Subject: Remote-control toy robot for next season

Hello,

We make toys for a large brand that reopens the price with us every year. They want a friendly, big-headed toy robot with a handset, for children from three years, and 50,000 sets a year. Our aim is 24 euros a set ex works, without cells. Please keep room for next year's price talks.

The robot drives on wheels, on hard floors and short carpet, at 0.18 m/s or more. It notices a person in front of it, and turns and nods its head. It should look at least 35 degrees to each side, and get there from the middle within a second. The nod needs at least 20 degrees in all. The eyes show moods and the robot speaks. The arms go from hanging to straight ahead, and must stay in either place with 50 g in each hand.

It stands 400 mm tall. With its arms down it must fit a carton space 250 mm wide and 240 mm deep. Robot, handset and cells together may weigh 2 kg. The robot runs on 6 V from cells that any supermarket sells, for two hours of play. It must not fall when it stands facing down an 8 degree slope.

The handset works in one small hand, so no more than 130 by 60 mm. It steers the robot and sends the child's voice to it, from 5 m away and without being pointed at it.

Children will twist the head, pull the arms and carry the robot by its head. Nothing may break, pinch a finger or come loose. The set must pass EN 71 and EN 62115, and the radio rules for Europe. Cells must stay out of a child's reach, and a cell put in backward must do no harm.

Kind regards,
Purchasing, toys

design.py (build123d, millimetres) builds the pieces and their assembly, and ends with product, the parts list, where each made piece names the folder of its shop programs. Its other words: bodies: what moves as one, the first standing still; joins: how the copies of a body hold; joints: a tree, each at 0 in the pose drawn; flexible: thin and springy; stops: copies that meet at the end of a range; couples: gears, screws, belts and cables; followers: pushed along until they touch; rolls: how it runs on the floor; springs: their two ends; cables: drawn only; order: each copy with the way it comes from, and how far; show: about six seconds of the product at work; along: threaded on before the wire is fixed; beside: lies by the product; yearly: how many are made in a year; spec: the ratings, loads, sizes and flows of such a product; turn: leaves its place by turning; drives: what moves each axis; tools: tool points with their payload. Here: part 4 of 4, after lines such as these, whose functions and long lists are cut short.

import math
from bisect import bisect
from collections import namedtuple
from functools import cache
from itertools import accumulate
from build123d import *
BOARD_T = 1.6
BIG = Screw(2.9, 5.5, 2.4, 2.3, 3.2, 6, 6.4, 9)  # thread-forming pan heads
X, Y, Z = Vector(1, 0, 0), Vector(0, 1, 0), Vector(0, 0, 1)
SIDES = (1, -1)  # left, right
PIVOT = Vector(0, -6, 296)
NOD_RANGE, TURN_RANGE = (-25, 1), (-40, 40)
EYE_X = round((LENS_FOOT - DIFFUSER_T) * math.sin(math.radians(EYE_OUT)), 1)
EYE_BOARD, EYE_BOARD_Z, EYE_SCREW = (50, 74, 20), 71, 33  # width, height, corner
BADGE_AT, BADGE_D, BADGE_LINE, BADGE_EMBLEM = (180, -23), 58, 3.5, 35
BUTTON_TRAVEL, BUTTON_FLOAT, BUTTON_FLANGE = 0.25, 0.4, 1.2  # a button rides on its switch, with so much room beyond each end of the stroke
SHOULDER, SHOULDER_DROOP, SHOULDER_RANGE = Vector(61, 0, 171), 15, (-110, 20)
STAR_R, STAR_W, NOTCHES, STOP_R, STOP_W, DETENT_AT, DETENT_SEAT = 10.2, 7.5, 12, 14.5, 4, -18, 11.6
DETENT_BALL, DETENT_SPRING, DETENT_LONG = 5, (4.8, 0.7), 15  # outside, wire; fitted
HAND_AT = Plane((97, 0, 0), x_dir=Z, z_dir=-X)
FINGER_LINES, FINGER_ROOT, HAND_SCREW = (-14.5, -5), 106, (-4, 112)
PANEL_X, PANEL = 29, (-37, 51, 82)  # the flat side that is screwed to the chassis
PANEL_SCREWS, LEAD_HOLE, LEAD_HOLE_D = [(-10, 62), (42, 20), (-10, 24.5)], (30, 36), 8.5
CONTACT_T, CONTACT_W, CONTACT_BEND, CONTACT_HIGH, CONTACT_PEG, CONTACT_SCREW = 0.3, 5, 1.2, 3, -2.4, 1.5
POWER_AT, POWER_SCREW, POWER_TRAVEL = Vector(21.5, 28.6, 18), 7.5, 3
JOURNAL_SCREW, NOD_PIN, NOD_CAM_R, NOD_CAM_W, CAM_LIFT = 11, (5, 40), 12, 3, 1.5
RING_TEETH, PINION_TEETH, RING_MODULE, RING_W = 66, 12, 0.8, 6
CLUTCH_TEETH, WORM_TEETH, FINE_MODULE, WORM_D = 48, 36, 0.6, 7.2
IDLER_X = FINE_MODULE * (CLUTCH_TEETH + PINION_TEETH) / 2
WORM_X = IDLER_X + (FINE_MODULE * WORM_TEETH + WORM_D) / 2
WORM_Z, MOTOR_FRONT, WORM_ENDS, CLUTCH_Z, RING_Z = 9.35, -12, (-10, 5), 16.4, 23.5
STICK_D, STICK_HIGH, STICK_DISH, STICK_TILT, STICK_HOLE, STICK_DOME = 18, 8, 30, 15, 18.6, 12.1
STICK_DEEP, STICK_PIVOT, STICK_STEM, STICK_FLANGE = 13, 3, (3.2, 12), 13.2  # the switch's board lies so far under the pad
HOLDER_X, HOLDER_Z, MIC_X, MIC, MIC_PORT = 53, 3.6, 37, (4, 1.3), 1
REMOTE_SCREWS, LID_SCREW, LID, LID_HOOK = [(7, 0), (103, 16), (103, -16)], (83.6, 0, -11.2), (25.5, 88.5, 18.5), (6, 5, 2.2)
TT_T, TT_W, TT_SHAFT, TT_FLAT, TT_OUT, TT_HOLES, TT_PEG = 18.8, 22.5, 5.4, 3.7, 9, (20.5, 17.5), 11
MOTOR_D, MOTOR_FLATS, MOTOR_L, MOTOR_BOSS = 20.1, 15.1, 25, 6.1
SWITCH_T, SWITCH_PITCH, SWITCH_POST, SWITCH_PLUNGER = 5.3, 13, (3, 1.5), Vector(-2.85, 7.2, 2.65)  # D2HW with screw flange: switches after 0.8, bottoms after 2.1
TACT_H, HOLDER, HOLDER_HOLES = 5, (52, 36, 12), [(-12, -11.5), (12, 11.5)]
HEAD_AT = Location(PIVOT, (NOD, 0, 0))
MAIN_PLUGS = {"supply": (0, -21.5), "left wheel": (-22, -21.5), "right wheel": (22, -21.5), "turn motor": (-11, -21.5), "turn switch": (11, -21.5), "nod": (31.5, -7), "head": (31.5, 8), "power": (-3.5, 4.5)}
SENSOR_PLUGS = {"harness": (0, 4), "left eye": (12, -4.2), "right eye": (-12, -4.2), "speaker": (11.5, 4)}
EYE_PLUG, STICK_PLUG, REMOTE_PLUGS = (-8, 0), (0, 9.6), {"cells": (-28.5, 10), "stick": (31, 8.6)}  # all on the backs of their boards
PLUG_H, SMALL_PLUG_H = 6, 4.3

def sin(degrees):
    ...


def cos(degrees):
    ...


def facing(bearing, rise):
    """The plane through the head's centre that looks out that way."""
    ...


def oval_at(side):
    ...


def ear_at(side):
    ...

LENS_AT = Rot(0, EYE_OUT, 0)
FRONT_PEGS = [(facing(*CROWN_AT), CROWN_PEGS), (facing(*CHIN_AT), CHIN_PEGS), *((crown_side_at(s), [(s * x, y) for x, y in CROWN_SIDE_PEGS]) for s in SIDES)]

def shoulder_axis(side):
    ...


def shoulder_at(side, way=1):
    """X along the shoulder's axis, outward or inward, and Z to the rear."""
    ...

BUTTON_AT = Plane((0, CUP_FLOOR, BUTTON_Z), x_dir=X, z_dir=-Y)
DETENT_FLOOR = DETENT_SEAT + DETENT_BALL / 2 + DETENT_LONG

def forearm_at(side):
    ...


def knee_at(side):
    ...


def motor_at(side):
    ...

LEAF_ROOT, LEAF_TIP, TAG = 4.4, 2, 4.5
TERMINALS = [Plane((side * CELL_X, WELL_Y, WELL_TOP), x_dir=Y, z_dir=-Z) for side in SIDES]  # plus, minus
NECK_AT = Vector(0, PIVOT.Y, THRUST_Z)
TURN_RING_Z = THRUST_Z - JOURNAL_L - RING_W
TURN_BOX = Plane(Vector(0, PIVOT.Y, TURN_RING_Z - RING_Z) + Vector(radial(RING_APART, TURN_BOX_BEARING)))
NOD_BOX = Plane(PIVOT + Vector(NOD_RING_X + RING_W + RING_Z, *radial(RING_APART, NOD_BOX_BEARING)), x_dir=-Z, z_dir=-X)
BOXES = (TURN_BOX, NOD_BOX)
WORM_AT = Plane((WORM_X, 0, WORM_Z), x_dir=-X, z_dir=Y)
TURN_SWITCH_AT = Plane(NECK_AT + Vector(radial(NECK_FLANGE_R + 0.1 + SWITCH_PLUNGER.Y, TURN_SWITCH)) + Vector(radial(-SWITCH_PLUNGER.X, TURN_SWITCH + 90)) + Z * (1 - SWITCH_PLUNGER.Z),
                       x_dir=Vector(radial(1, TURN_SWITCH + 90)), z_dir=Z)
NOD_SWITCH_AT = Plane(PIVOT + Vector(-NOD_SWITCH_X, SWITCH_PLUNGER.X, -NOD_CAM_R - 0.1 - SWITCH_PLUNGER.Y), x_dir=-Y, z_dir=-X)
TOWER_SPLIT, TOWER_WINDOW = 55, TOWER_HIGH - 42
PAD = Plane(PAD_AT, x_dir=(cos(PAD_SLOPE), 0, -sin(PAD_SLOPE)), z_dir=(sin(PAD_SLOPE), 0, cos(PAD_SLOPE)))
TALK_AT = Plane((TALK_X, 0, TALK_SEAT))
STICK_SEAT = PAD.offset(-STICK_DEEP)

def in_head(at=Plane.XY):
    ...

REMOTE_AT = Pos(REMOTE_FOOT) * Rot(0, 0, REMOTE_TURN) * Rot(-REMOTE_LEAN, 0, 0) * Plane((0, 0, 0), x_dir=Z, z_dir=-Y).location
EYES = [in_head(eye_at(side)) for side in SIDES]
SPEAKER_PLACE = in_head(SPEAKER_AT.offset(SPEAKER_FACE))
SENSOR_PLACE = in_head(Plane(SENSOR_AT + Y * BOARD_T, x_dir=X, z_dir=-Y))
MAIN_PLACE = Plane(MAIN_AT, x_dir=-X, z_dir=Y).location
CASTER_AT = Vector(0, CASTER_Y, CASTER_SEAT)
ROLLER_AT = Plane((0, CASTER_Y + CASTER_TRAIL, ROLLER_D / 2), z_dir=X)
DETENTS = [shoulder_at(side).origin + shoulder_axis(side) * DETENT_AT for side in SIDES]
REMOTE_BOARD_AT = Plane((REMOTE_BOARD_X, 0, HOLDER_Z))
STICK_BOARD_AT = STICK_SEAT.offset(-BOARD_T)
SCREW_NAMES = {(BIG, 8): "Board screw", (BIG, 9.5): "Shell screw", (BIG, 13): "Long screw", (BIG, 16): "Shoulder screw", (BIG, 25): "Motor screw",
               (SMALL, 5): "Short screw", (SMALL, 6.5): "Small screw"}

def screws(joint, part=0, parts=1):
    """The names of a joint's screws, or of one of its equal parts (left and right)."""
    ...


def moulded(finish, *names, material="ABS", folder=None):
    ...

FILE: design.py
def unit(name, **parts):
    return {part.replace("_", " "): {"bought": name, "material": material, "finish": finish, "grams": grams} for part, (material, finish, grams) in parts.items()}


def numbered(k, *names):
    return [f"{name}-{k}" for name in names]


def put(names, way=None, travel=30):
    names = [names] if isinstance(names, str) else names
    return {"put": names} if way is None else {"put": names, "from": [round(v, 4) for v in Vector(way).normalized()], "travel": travel}


def group(name, *steps):
    return {"group": name, "steps": list(steps)}


def toward(place, way=Z):
    """A direction of a placed piece, in the robot."""
    return spot(place, way) - spot(place, Vector())


def spot(place, point):
    return ((place.location if isinstance(place, Plane) else place) * Pos(point)).position


def hinge(name, on, at, axis, **more):
    return {"name": name, "type": "hinge", "on": on, "moves": name, "at": at, "axis": axis, **more}


def slide(name, on, at, axis, travel, **more):
    return {**hinge(name, on, at, axis, range=travel, **more), "type": "slide"}


def cable(d, colour, *runs):
    """runs: (body, points ...)"""
    points = [(body, Vector(p)) for body, *rest in runs for p in rest]
    ways = [(points[min(k + 1, len(points) - 1)][1] - points[max(k - 1, 0)][1]).normalized() for k in range(len(points))]
    return {"d": d, "finish": f"{colour} pvc", "through": [[body, p, way] for (body, p), way in zip(points, ways)]}

def cores(d, colours, *runs, across=X, tags=None):
    """A flat cable, core beside core; at its end the cores part, each on the way to its own tag."""
    path = []
    for body, p, way in cable(d, None, *runs)["through"]:
        across = (across - way * across.dot(way)).normalized()
        path.append((body, p, across))
    tags = sorted(tags, key=lambda tag: across.dot(tag[-1])) if tags else None
    shifts = [d * (k - (len(colours) - 1) / 2) for k in range(len(colours))]
    return [cable(d, colour, *((body, p + side * shift) for body, p, side in path), *([(path[-1][0], *tags[k])] if tags else [])) for k, (colour, shift) in enumerate(zip(colours, shifts))]


POWER_PAIR, SIGNAL_PAIR, FIVE_CORES = ("red", "black"), ("yellow", "white"), ("red", "black", "yellow", "white", "blue")
WHITE, YELLOW, RED, BLUE, GREEN, BLACK = "#f2f1ec plastic", "#f2c414 plastic", "#df2a14 plastic", "#2446b8 plastic", "#3aa535 plastic", "black plastic"
HANDS = list(zip(("left", "right"), ("Left", "Right"), SIDES, (1, 2)))
AXES = list(zip(("turn", "nod"), BOXES, (1, 2), ("base", "turn"), ("Turn gear-1", "Nod gear-1")))
BACK = toward(HEAD_AT, Y)
REMOTE_UP, PAD_UP = toward(REMOTE_AT), toward(REMOTE_AT, PAD.z_dir)
LID_SWING, LID_EDGE = 20, Vector(LID[0], 0, -15.2)
GEAR_MOTOR = "Gear motor", "Gear motor can", "Gear motor strap", "Gear motor shaft"


def gearbox_steps(axis, box, k):
    up = box.z_dir
    return [
        group(f"{axis} motor", put(numbered(k, "Neck motor", "Neck motor shaft")), put(f"Worm-{k}", box.y_dir, 12)),
        group(f"{axis} clutch", put(f"Output pinion-{k}"), *(put(name, -up, 20) for name in numbered(k, "Clutch wheel", "Clutch spring", "Clutch collar"))),
        group(f"{axis} box", put(f"Gearbox case-{k}"), put(numbered(k, "Idler pin", "Output pin"), up), put(f"@{axis} motor", up), put(f"Idler-{k}", up), put(f"@{axis} clutch", up),
              put(f"Gearbox cover-{k}", up), put(screws("gearbox", k - 1, 2), up)),
    ]


def limb_steps(hand, Hand, side, k):
    ear, out = in_head(ear_at(side)), X * side
    return [
        group(f"{hand} hand", put(f"{Hand} palm-1"), put(f"{Hand} hand back-1", out), put(screws("hand", k - 1, 2), out)),
        group(f"{hand} arm", put(f"{Hand} front arm-1"), put(f"@{hand} hand", Y, 50), put(f"Shoulder hub-{k}", Y), put(f"{Hand} rear arm-1", Y, 40),
              put(screws("tongue", k - 1, 2) + screws("arm", k - 1, 2), Y, 40), put(f"{Hand} forearm panel-1", forearm_at(side).z_dir)),
        group(f"{hand} ear", put(f"{Hand} outer ear-1"), put(f"{Hand} inner ear-1", -toward(ear)), put(screws("ear", k - 1, 2), -toward(ear)), put(f"Ear inset-{k}", toward(ear))),
        group(f"{hand} eye", put(f"Eye board-{k}"), put(f"Baffle-{k}", -BACK)),
        group(f"{hand} wheel", put(f"Wheel hub-{k}"), put(f"Tyre-{k}", -out)),
    ]


def pod_steps(hand, Hand, side, k):
    out = X * side
    return [put(f"{Hand} pod wall-1", out, 60), put(screws("pod wall", k - 1, 2), out, 40), put(numbered(k, *GEAR_MOTOR), out, 40), put(screws("gear motor", k - 1, 2), out, 40),
            put(f"@{hand} wheel", out), put(f"{Hand} pod cover-1", out, 40), put(screws("pod", k - 1, 2), out, 40), put(f"{Hand} knee-1", knee_at(side).z_dir)]


def main_plug(name, lead=8):
    """A lead's way out of its plug on the main board."""
    top = spot(MAIN_PLACE, Vector(*MAIN_PLUGS[name], BOARD_T + PLUG_H))
    return top, top + Y * lead


def head_plug(place, at, lead=8):
    top = spot(place, Vector(*at, -SMALL_PLUG_H))
    return top, top + BACK * lead


def up_the_neck(x, y):
    """Through the hollow gear and the tower, and out at its window."""
    window = NECK_AT + Vector(0, y, TOWER_WINDOW)
    return ("base", (x, PIVOT.Y + y, TURN_RING_Z - 4)), ("turn", NECK_AT + (x, y, 0), window + (x + 2, 0, -14), window + (-10, 0, -0.5), window + (-20, 0, 0))


EYE_BOARDS = [at * Pos(EYE_X, 0, EYE_BOARD_Z - BOARD_T) for at in EYES]
TAGS = [spot(at, Vector(-LEAF_ROOT - CONTACT_BEND, 0, -TAG - CONTACT_BEND)) for at in TERMINALS]
NECK_MOTOR_END = Vector(WORM_X, MOTOR_FRONT - MOTOR_L - 3, WORM_Z)
motor_tags = lambda box: [[spot(box, NECK_MOTOR_END + X * x)] for x in (-6.6, 6.6)]
switch_tags = lambda at: [[spot(at, Vector(x, -6, SWITCH_PLUNGER.Z))] for x in (-5.08, 0)]
remote_plug = lambda board, at: [spot(board, Vector(*at, -SMALL_PLUG_H - lead)) for lead in (0, 3)]
in_remote = lambda *points: ("base", *(spot(REMOTE_AT, Vector(p)) for p in points))

product = {
    "name": "Emiglio remote-control toy robot",
    "yearly": 50000,
    "pieces": {
        **moulded(WHITE, "Front helmet", "Rear helmet", "Face plate", "Front shell", "Rear shell", "Chest button", "Chassis", "Battery door", "Remote front", "Remote back", "Remote lid", "Stick cap", "Talk button", "Wheel hub",
                  *(f"{Hand} {name}" for Hand in ("Left", "Right") for name in ("outer ear", "inner ear", "front arm", "rear arm", "hand back", "palm", "pod wall", "pod cover"))),
        **moulded(YELLOW, "Collar", "Bib", "Middle crown panel", "Chin strip", "Side oval"),
        **moulded(RED, "Left crown panel", "Left chest panel", "Left forearm panel", "Left knee"),
        **moulded(BLUE, "Right crown panel", "Right chest panel", "Right forearm panel", "Right knee"),
        **moulded(GREEN, "Ear inset", "Badge emblem", "Chest emblem", "Talk emblem"),
        **moulded(BLACK, "Badge ring", "Chest ring", "Talk ring", "Baffle"),
        **{k: v for name, finish in (("Forward", YELLOW), ("Left", BLUE), ("Back", GREEN), ("Right", RED)) for k, v in moulded(finish, f"{name} mark", folder="direction_mark").items()},
        **moulded("grey plastic", "Speaker clamp", "Shoulder cap", "Neck post", "Gearbox case"),
        **moulded("#1b1517 plastic", "Lens", "Sensor window", material="PC"),
        **moulded("white plastic", "Neck deck", "Turn gear", "Nod gear", "Nod cam", "Idler", "Clutch wheel", "Output pinion", "Clutch collar", "Shoulder hub", material="acetal (POM)"),
        **moulded("white plastic", "Worm", "Gearbox cover", material="PA6"),
        **moulded("dark grey plastic", "Caster fork", "Caster roller", material="acetal (POM)"),
        **moulded("light grey rubber", "Tyre", material="TPE"),
        "Diffuser": {"folder": "diffuser", "material": "PET", "finish": "white plastic"},
        **{name: {"folder": name.lower().replace(" ", "_"), "material": "FR4", "finish": "green"} for name in ("Main board", "Eye board", "Sensor board", "Remote board", "Stick board")},
        **{name: {"folder": name.lower().replace(" ", "_"), "material": "stainless spring steel 301", "finish": "nickel", "flexible": True} for name in ("Bridge contact", "Terminal contact", "Minus terminal", "Contact spring")},
        **{name: {"folder": name.lower().replace(" ", "_"), "material": "spring steel", "finish": "steel"} for name in ("Clutch spring", "Detent spring")},
        **{name: {"bought": f"TAPPING {size.d}x{long}"} for (size, long), name in SCREW_NAMES.items()},
        "Countersunk screw": {"bought": "countersunk thread-forming screw ISO 7050 2.9 x 9.5", "material": "steel", "finish": "zinc steel", "grams": 0.45,
                         "threads": [{"male": True, "d": BIG.d, "pitch": -1.1, "from": [0, 0, -1.3], "to": [0, 0, -9.5]}]},
        "Nod pin": {"bought": "ISO2338 5x40"}, "Output pin": {"bought": "ISO2338 4x32"}, "Idler pin": {"bought": "ISO2338 2x18"},
        "Caster pin": {"bought": "knurled steel axle 3 x 15", "material": "steel", "finish": "zinc steel", "grams": 0.8},  # drawn plain
        "Captive screw": {"bought": "ISO7045 M2.5x10"}, "Insert": {"bought": "INSERT M2.5x4"},
        "Retaining washer": {"bought": "nylon screw-retaining washer for M2.5, 5 x 0.5", "material": "nylon", "finish": "white plastic", "grams": 0.01},
        "Caster washer": {"bought": "ISO7089 M3"}, "Detent ball": {"bought": "BALL 5"}, "AAA cell": {"bought": "CELL AAA"},
        **unit("alkaline cell C (LR14), 1.5 V", C_cell=("steel", "dark grey paint", 68)),
        **unit("toy gear motor, TT type, 1:120, 6 V, 115 rpm", Gear_motor=("abs", "yellow plastic", 11), Gear_motor_can=("zinc steel", "zinc steel", 17),
               Gear_motor_strap=("pc", "clear", 0.4), Gear_motor_shaft=("nylon", "white plastic", 0.8)),
        **unit("small brushed DC motor 130 with knurled shaft, 6 V, 12500 rpm", Neck_motor=("steel", "zinc steel", 16.6), Neck_motor_shaft=("steel", "steel", 0.27)),
        **unit("long-stroke microswitch D2HW, screw flange, 18.5 x 6.5 x 5.3, 2 A", Microswitch=("pbt", BLACK, 0.9), Microswitch_plunger=("pbt", "red plastic", 0.01)),
        **unit("tactile switch 6 x 6 x 5, surface mount, 1.6 N", Tact_switch=("pa6", BLACK, 0.25), Tact_button=("pom", "grey plastic", 0.03)),
        **unit("panel slide switch SPDT 19.5 x 5.8, 0.5 A 50 V", Power_switch=("steel", "zinc steel", 1.2), Power_slider=("pa6", BLACK, 0.1)),
        **unit("four-way stick switch 10 x 10, surface mount, spring-centred, 50 mA", Stick_switch=("pbt", BLACK, 0.7), Stick_stem=("pa6", BLACK, 0.1)),
        **unit("small loudspeaker 40 x 5.5, 8 ohm, 1 W", Speaker=("zinc steel", "zinc steel", 10.5), Speaker_cone=("polyester film", "black", 0.3)),
        **unit("electret microphone 4 x 1.3, surface mount", Microphone=("aluminium", "aluminium", 0.05)),
        **unit("battery holder 3 x AAA, 52 x 36 x 12, leads, 4.5 V", Cell_holder=("pp", BLACK, 8.2)),
    },
    "bodies": {
        "base": [],
        "turn": ["Neck post-1", "Turn gear-1", "Nod pin-1", *numbered(2, "Microswitch", "Gearbox case", "Gearbox cover", "Neck motor", "Idler pin", "Output pin"), *screws("turn gear"), *screws("nod box"),
                 *screws("centre switch", 1, 2), *screws("gearbox", 1, 2)],
        "nod": [*numbered(1, "Nod gear", "Nod cam", "Front helmet", "Rear helmet", "Face plate", "Left crown panel", "Right crown panel", "Middle crown panel", "Chin strip", "Badge ring", "Badge emblem", "Sensor window",
                          "Sensor board", "Speaker", "Speaker cone", "Speaker clamp", "Left outer ear", "Left inner ear", "Right outer ear", "Right inner ear"),
                *(name for k in (1, 2) for name in numbered(k, "Lens", "Diffuser", "Baffle", "Eye board", "Side oval", "Ear inset")),
                *(name for joint in ("helmet", "nod arm", "face", "eye", "sensor", "speaker", "ear") for name in screws(joint))],
        **{f"{axis} {part}": numbered(k, *names) for axis, _, k, _, _ in AXES
           for part, names in (("pinion", ("Output pinion", "Clutch wheel", "Clutch spring", "Clutch collar")), ("idler", ("Idler",)), ("worm", ("Worm", "Neck motor shaft")), ("switch", ("Microswitch plunger",)))},
        **{f"{hand} shoulder": [*(f"{Hand} {name}-1" for name in ("front arm", "rear arm", "forearm panel", "hand back", "palm")), f"Shoulder hub-{k}",
                                *(name for joint in ("tongue", "arm", "hand") for name in screws(joint, k - 1, 2))] for hand, Hand, _, k in HANDS},
        **{f"{hand} detent": [f"Detent ball-{k}"] for hand, _, _, k in HANDS},
        **{f"{hand} wheel": numbered(k, "Gear motor shaft", "Wheel hub", "Tyre") for hand, _, _, k in HANDS},
        "caster": ["Caster fork-1", "Caster pin-1", "Caster washer-1", *screws("caster")],
        "roller": ["Caster roller-1"],
        "chest button": numbered(1, "Chest button", "Chest emblem", "Tact button"),
        "power": ["Power slider-1"],
        "talk button": ["Talk button-1", "Talk emblem-1", "Tact button-2"],
        "stick": ["Stick cap-1", "Stick stem-1"],
    },
    "joins": [
        *([name, "Front helmet-1", "glue"] for name in numbered(1, "Left crown panel", "Right crown panel", "Middle crown panel", "Chin strip", "Sensor window")),
        *([name, "Rear helmet-1", "glue"] for name in ("Side oval-1", "Side oval-2", "Badge ring-1", "Badge emblem-1")),
        *([name, "Front shell-1", "glue"] for name in numbered(1, "Left chest panel", "Right chest panel", "Chest ring")),
        *([name, "Remote front-1", "glue"] for name in numbered(1, "Forward mark", "Left mark", "Back mark", "Right mark", "Talk ring")),
        *(join for _, Hand, _, k in HANDS for join in (
            [f"Lens-{k}", "Face plate-1", "glue"], [f"Ear inset-{k}", f"{Hand} outer ear-1", "glue"], [f"{Hand} forearm panel-1", f"{Hand} front arm-1", "glue"], [f"{Hand} knee-1", f"{Hand} pod cover-1", "glue"],
            [f"Wheel hub-{k}", f"Gear motor shaft-{k}", "press"], [f"Tyre-{k}", f"Wheel hub-{k}", "press"])),  # a tyre holds by its stretch
        *([f"{a}-{k}", f"{b}-{k}", "press"] for k in (1, 2) for a, b in (("Worm", "Neck motor shaft"), ("Idler pin", "Gearbox case"), ("Output pin", "Gearbox case"))),
        *([f"Clutch collar-{k}", f"Output pinion-{k}", "weld"] for k in (1, 2)),
        ["Chest emblem-1", "Chest button-1", "glue"], ["Talk emblem-1", "Talk button-1", "glue"],
        ["Caster pin-1", "Caster fork-1", "press"], ["Stick cap-1", "Stick stem-1", "press"],
        *([f"Contact spring-{k}", strip, "weld"] for k, strip in enumerate(("Bridge contact-1", "Minus terminal-1", "Bridge contact-2", "Bridge contact-3"), 1)),
        # the inserts are pressed in hot
        *(join for k, host in enumerate(("Chassis-1", "Chassis-1", "Remote back-1"), 1) for join in ([f"Insert-{k}", host, "press"], [f"Retaining washer-{k}", f"Captive screw-{k}", "press"])),
        ["Tact switch-1", "Main board-1", "solder"], ["Tact switch-2", "Remote board-1", "solder"], ["Microphone-1", "Remote board-1", "solder"], ["Stick switch-1", "Stick board-1", "solder"],
    ],
    "joints": [
        hinge("turn", "base", NECK_AT, Z, range=TURN_RANGE),
        hinge("nod", "turn", PIVOT, X, range=NOD_RANGE),
        *(joint for axis, box, _, on, _ in AXES for joint in (
            hinge(f"{axis} pinion", on, box.origin, box.z_dir), hinge(f"{axis} idler", on, spot(box, X * IDLER_X), box.z_dir), hinge(f"{axis} worm", on, spot(box, WORM_AT.origin), box.y_dir))),
        *(slide(f"{axis} switch", on, spot(at, SWITCH_PLUNGER), -at.y_dir, [0, CAM_LIFT]) for (axis, _, _, on, _), at in zip(AXES, (TURN_SWITCH_AT, NOD_SWITCH_AT))),
        *(joint for hand, _, side, k in HANDS for joint in (
            hinge(f"{hand} shoulder", "base", shoulder_at(side).origin, shoulder_axis(side) * side, range=SHOULDER_RANGE, holds_by=[f"Detent ball-{k}", f"Shoulder hub-{k}"]),
            slide(f"{hand} detent", "base", DETENTS[k - 1] - Y * DETENT_SEAT, -Y, [0, STAR_R + DETENT_BALL / 2 - DETENT_SEAT + 0.1]),
            hinge(f"{hand} wheel", "base", motor_at(side).origin, X))),
        hinge("caster", "base", CASTER_AT, Z),
        hinge("roller", "caster", ROLLER_AT.origin, X),
        slide("chest button", "base", BUTTON_AT.origin, Y, [0, BUTTON_TRAVEL], holds_by=["Tact button-1", "Tact switch-1"]),
        slide("power", "base", POWER_AT, -Y, [0, POWER_TRAVEL], holds_by=["Power slider-1", "Power switch-1"]),
        slide("talk button", "base", spot(REMOTE_AT, TALK_AT.origin), -REMOTE_UP, [0, BUTTON_TRAVEL], holds_by=["Tact button-2", "Tact switch-2"]),
        # the stick tilts two ways and doesn't turn
        {**hinge("stick", "base", spot(REMOTE_AT * STICK_SEAT.location, Z * STICK_PIVOT), PAD_UP, holds_by=["Stick stem-1", "Stick switch-1"]), "type": "ball", "range": [-STICK_TILT, STICK_TILT]},
    ],
    "stops": [{"joint": f"{hand} shoulder", "at": end, "between": [f"Shoulder hub-{k}", "Front shell-1"]} for hand, _, _, k in HANDS for end in SHOULDER_RANGE],
    "couples": [couple for axis, box, k, _, ring in AXES for couple in (
        {"follows": f"{axis} pinion", "drive": axis, "ratio": RING_TEETH / PINION_TEETH * (-1 if axis == "turn" else 1), "between": [f"Output pinion-{k}", ring]},
        {"follows": f"{axis} idler", "drive": f"{axis} pinion", "ratio": -CLUTCH_TEETH / PINION_TEETH, "between": [f"Idler-{k}", f"Clutch wheel-{k}"]},
        {"follows": f"{axis} worm", "drive": f"{axis} idler", "ratio": -WORM_TEETH, "between": [f"Worm-{k}", f"Idler-{k}"]})],
    "followers": [
        {"joint": "turn switch", "between": ["Microswitch plunger-1", "Neck post-1"], "toward": -1},
        {"joint": "nod switch", "between": ["Microswitch plunger-2", "Nod cam-1"], "toward": -1},
        *({"joint": f"{hand} detent", "between": [f"Detent ball-{k}", f"Shoulder hub-{k}"], "toward": -1} for hand, _, _, k in HANDS),
    ],
    "springs": [{"copy": f"Detent spring-{k}", "from": ["base", DETENTS[k - 1] - Y * DETENT_FLOOR], "to": [f"{hand} detent", DETENTS[k - 1] - Y * (DETENT_FLOOR - DETENT_LONG)]} for hand, _, _, k in HANDS],
    "rolls": {"along": [0, -1, 0], "wheels": [["left wheel", "Tyre-1"], ["right wheel", "Tyre-2"], ["roller", "Caster roller-1"]]},
    "drives": [
        # A wheel's motor would give 0.21 N m at its stall current of 1.2 A; its bridge limits it to 0.6 A.
        *({"joint": f"{hand} wheel", "by": numbered(k, "Gear motor can", "Gear motor shaft"), "rated": 0.043, "peak": 0.089, "speed": 540} for hand, _, _, k in HANDS),
        # 0.7 mN m through 792 : 1 at 35 % gives the rated torque, and the clutch slips at the peak.
        # There is no brake: the worm, with a lead angle of 4.8 degrees, holds without power
        *({"joint": axis, "by": numbered(k, "Neck motor", "Neck motor shaft"), "rated": 0.19, "peak": 0.25, "speed": 60, "brake": True} for axis, _, k, _, _ in AXES),
    ],
    "tools": [{"on": f"{Hand} palm-1", "at": [side * HAND_AT.origin.X, HAND_SCREW[0], FINGER_ROOT], "payload_kg": 0.05} for _, Hand, side, _ in HANDS],
    # Rails: 6 V from four C cells in series, through the plug "supply" (3 A), the resettable fuse F1 (holds 1.5 A, trips at 3 A) and the transistor Q1 (4 A); 1.1 A in use, 2.8 A at the most.
    # 3.3 V, 0.9 A at its peaks, from the step-down converter U1 (1 A), which drops 0.1 V at the least. With both wheels blocked, cells at 1.2 V behind 1.2 ohm, with 0.16 ohm in their springs, would leave it 4.8 - 1.2 x 1.36 = 3.2 V, which is too little;
    # so the controller reads the 6 V rail, and eases the motors off at 3.5 V.
    # The slide switch, on plug "power", carries only Q1's gate current, and so cuts all drives; the controller stops them when the radio link drops.
    # Motors: left wheel and turn on the bridges of U2, plugs "left wheel" and "turn motor"; right wheel and nod on U3, plugs "right wheel" and "nod".
    # The bridges limit a wheel's motor to 0.6 A, and a neck motor to 0.5 A, where its clutch slips. The controller reads each current, and cuts a motor off after a second at the limit.
    # Centre switches: inputs of the radio controller A1, plugs "turn switch" and "nod". The chest button's switch is on the main board.
    # Plug "head" feeds the sensor board, which passes on the eyes' shift registers and the loudspeaker (amplifier U4).
    # Handset, a circuit of its own: 4.5 V from three AAA cells, 0.4 A while it sends, through a resettable fuse and the transistors Q2 and Q3, back to back.
    # The voltage detector U5 turns these on only above 2.4 V, so that no current flows through a reversed cell.
    # The leads end in plugs that fit the boards' sockets; their housings are left out
    "cables": [
        *(cable(1.4, colour, ("base", *(p - X * side * 1.25 for p in main_plug("supply")), (side * 5, -4, 98), tag + Z * 8, tag)) for colour, side, tag in zip(POWER_PAIR, SIDES, TAGS)),
        *(cable(0.9, colour, ("base", *(Vector(p) + X * side for p in (*main_plug("power"), (8, 2, 120), (14, 29, 78), (POWER_AT.X, 31, 52))), *(POWER_AT + (0, (1 + side) * POWER_TRAVEL / 2, z) for z in (17, 8))))
          for colour, side in zip(SIGNAL_PAIR, SIDES)),
        *(core for hand, _, side, _ in HANDS for core in cores(
            1.2, POWER_PAIR, ("base", *main_plug(f"{hand} wheel"), (side * 20, 8, 98), (side * 17, 34, 66), (side * 19, LEAD_HOLE[0] + 2, LEAD_HOLE[1] + 6), (side * (PANEL_X + 1), *LEAD_HOLE), (side * 38, 29, 33)),
            tags=[[spot(motor_at(side), Vector(x, 0, TT_T / 2 + z)) for x in (-54, -48.2)] for z in (-8.4, 8.4)])),
        *cores(1.2, POWER_PAIR, ("base", *main_plug("turn motor", 6), (17, -16, 122), (26, -22, 134), spot(TURN_BOX, NECK_MOTOR_END + (0, -4, -3))), tags=motor_tags(TURN_BOX)),
        *cores(0.9, SIGNAL_PAIR, ("base", *main_plug("turn switch"), (10, 5, 122), (38, 18, 131), (44, 20, 152), (41, 27, 176), (38, 29, 185.5), spot(TURN_SWITCH_AT, Vector(-2.5, -11, SWITCH_PLUNGER.Z))), tags=switch_tags(TURN_SWITCH_AT)),
        *cores(1.2, POWER_PAIR, ("base", *main_plug("nod"), (-14, -4, 132), (1, -4, 146)), *up_the_neck(2.5, 1.9),
               ("turn", (-28, 6, 252), (-14, 28, 246), (14, 50, 240), spot(NOD_BOX, NECK_MOTOR_END + (0, -5, 3))), across=Z, tags=motor_tags(NOD_BOX)),
        *cores(0.9, SIGNAL_PAIR, ("base", *main_plug("nod"), (-14, -1, 134), (3, -1, 147)), *up_the_neck(4.6, 1.8),
               ("turn", (-26, -3, 261), spot(NOD_SWITCH_AT, Vector(-2.5, -11, SWITCH_PLUNGER.Z))), across=Z, tags=switch_tags(NOD_SWITCH_AT)),
        cable(3.4, "black", ("base", *main_plug("head"), (-16, -7, 139), (-4, -7.5, 147)), *up_the_neck(-2, -1.4), ("turn", PIVOT + (-34, 3, -33)),
              ("nod", *(spot(HEAD_AT, Vector(p)) for p in ((-39, -2, -5), (-36, -16, 17), (-28, -28, 34), (-13, -38, 40), (-4, -54, 33)))), ("nod", *head_plug(SENSOR_PLACE, SENSOR_PLUGS["harness"], 12)[::-1])),
        *(core for hand, _, side, k in HANDS for core in cores(
            0.8, FIVE_CORES, ("nod", *head_plug(SENSOR_PLACE, SENSOR_PLUGS[f"{hand} eye"]), *(spot(HEAD_AT, Vector(p)) for p in ((side * 10, -56, 10), (side * 22, -38, 2), (side * 33, -30, -12))),
                              *head_plug(EYE_BOARDS[k - 1], EYE_PLUG)[::-1]))),
        *cores(0.9, POWER_PAIR, ("nod", *head_plug(SENSOR_PLACE, SENSOR_PLUGS["speaker"]), *(spot(HEAD_AT, Vector(p)) for p in ((11, -68, 40), (4, -56, 56), (0, -53, 68)))),
               tags=[[spot(SPEAKER_PLACE, Vector(x, -12.5, -4.3))] for x in (-2, 2)]),
        *(cable(0.9, colour, in_remote(*(p + Y * y for p in remote_plug(REMOTE_BOARD_AT, REMOTE_PLUGS["cells"])), (24.2, 10 + y, -6.4), (HOLDER_X - HOLDER[0] / 2, 10 + y, -6.2))) for colour, y in zip(POWER_PAIR, (-0.5, 0.5))),
        *cores(0.7, FIVE_CORES, in_remote(*remote_plug(STICK_BOARD_AT, STICK_PLUG), (84.8, 9.2, -9.8), (82.2, 8.8, -7.4), *remote_plug(REMOTE_BOARD_AT, REMOTE_PLUGS["stick"])[::-1]), across=toward(REMOTE_AT, Y)),
    ],
    "order": [
        *(step for axis, box, k, _, _ in AXES for step in gearbox_steps(axis, box, k)),
        *(step for hand in HANDS for step in limb_steps(*hand)),
        group("face", put("Face plate-1"), *(put(f"{name}-{k}", -toward(EYES[k - 1] * LENS_AT)) for name in ("Lens", "Diffuser") for k in (1, 2)),
              put("@left eye", BACK, 40), put("@right eye", BACK, 40), put(screws("eye"), BACK)),
        group("speaker", put("Speaker clamp-1"), put(["Speaker-1", "Speaker cone-1"], toward(SPEAKER_PLACE))),
        group("front of head", put("Front helmet-1"), put("Sensor window-1", BACK, 110), put("Sensor board-1", BACK, 110), put("@speaker", BACK, 90),
              put(screws("sensor") + screws("speaker"), BACK, 100), put("@face", BACK, 100), put(screws("face"), BACK, 100),
              *(put(f"{name}-1", toward(in_head(at))) for name, (at, _) in zip(("Middle crown panel", "Chin strip", "Left crown panel", "Right crown panel"), FRONT_PEGS))),
        group("back of head", put("Rear helmet-1"), put("Badge emblem-1", -BACK, 130), put("Badge ring-1", toward(in_head(facing(*BADGE_AT)))),
              *(put(f"@{hand} ear", toward(HEAD_AT, Vector(side * 0.24, -1, 0)), 70) for hand, _, side, _ in HANDS)),
        group("head", put("Neck deck-1"), put(numbered(1, "Microswitch", "Microswitch plunger"), Z), put(screws("centre switch", 0, 2), Z), put("Neck post-1", Z),
              put("Turn gear-1", -Z), put(screws("turn gear"), -Z), put("@turn box", -Z),
              put(screws("turn box"), -Z), put("Nod pin-1", X, 45), put(numbered(2, "Microswitch", "Microswitch plunger"), -X), put(screws("centre switch", 1, 2), -X),
              put("Nod gear-1", X), put("Nod cam-1", -X), put("@nod box", X),
              put(screws("nod box"), X), put("@front of head", -Y, 130), put(screws("nod arm"), BACK, 70), put("@back of head", BACK, 130), put(screws("helmet"), BACK, 100),
              *(put(f"Side oval-{k}", toward(in_head(oval_at(side)))) for _, _, side, k in HANDS)),
        group("caster", put("Caster fork-1"), put("Caster roller-1", -Z), put("Caster pin-1", X)),
        *(group(name, put(strip), put(f"Contact spring-{k}", way)) for k, (name, strip, way) in enumerate((
            ("well bridge", "Bridge contact-1", -Z), ("minus terminal", "Minus terminal-1", -Z), ("left bridge", "Bridge contact-2", Z), ("right bridge", "Bridge contact-3", Z)), 1)),
        group("chassis", put("Chassis-1"), put(["Insert-1", "Insert-2"], -Z), *(put(name, -Z, 70) for name in ("@well bridge", "Terminal contact-1", "@minus terminal")), put(screws("well contact"), -Z, 70),
              put(["Power switch-1", "Power slider-1"], Z), put(screws("power"), Z),
              put("@caster", -Z), put("Caster washer-1", Z), put(screws("caster"), Z), *(step for hand in HANDS for step in pod_steps(*hand))),
        group("door", put("Battery door-1"), put("@left bridge", Z), put("@right bridge", Z), put(screws("door contact"), Z),
              put(["Captive screw-1", "Captive screw-2"], -Z), put(["Retaining washer-1", "Retaining washer-2"], Z)),
        group("chest button", put("Chest button-1"), put("Chest emblem-1", Y)),
        group("main board", put("Main board-1"), put(numbered(1, "Tact switch", "Tact button"), -Y)),
        group("talk button", put("Talk button-1"), put("Talk emblem-1", -REMOTE_UP)),
        group("remote board", put("Remote board-1"), put(numbered(2, "Tact switch", "Tact button"), REMOTE_UP), put("Microphone-1", REMOTE_UP)),
        group("stick", put("Stick board-1"), put(["Stick switch-1", "Stick stem-1"], PAD_UP), put("Stick cap-1", PAD_UP)),
        group("remote back", put("Remote back-1"), put("Insert-3", -REMOTE_UP), put("Retaining washer-3", -REMOTE_UP)),
        # both leads are plugged in from behind, before the back goes on
        group("remote", put("Remote front-1"), put("@talk button", REMOTE_UP), put("Talk ring-1", REMOTE_UP), put(numbered(1, "Forward mark", "Left mark", "Back mark", "Right mark"), PAD_UP), put("@stick", -PAD_UP, 40),
              *(put(names, -REMOTE_UP) for names in ("@remote board", "Cell holder-1", ["Countersunk screw-1", "Countersunk screw-2"], "@remote back", screws("remote"), [f"AAA cell-{k}" for k in (1, 2, 3)])),
              {**put("Remote lid-1", toward(REMOTE_AT, Vector(cos(LID_SWING), 0, -sin(LID_SWING))), 70), "turn": {"at": spot(REMOTE_AT, LID_EDGE), "axis": toward(REMOTE_AT, Y), "angle": LID_SWING}},
              put("Captive screw-3", -REMOTE_UP)),
        put("Front shell-1"), put("@chest button", -Y), put(numbered(1, "Chest ring", "Left chest panel", "Right chest panel"), -Y), put("@main board", Y, 40), put(screws("main board"), Y, 40),
        *(step for hand, _, _, k in HANDS for step in (
            put(f"Detent spring-{k}", Y, 40), put(f"Detent ball-{k}", Y), put(f"@{hand} arm", Y, 40), put(f"Shoulder cap-{k}", Y), put(screws("shoulder cap", k - 1, 2), Y))),
        put("@chassis", Y, 90), put(screws("chassis"), Y, 90), put("@head", Y, 130), put(screws("deck"), Y, 90), put("Rear shell-1", Y, 120), put(screws("waist"), Y, 70),
        put("Collar-1", -Y, 120), put("Bib-1", Y, 120), put(screws("collar"), Y, 90),
        put([f"C cell-{k}" for k in (1, 2, 3, 4)], -Z, 60), put("@door", -Z), put("@remote", X, 60),
    ],
    "show": [
        {"light": True, "seconds": 0.4},
        {"move": {"roll": 80, "nod": -20}, "seconds": 1.4},
        {"move": {"turn": 36}, "seconds": 0.9},
        {"move": {"turn": -36, "nod": -8}, "seconds": 1.3},
        {"move": {"turn": 0, "nod": -24, "left shoulder": -90, "right shoulder": -90}, "seconds": 1.2},
        {"move": {"roll": 0, "nod": 0}, "seconds": 1.2},
    ],
    "beside": ["Remote back-1", "Remote front-1"],
    "spec": {"grams": 1700, "size": [None, None, 400], "volts": 6},
}
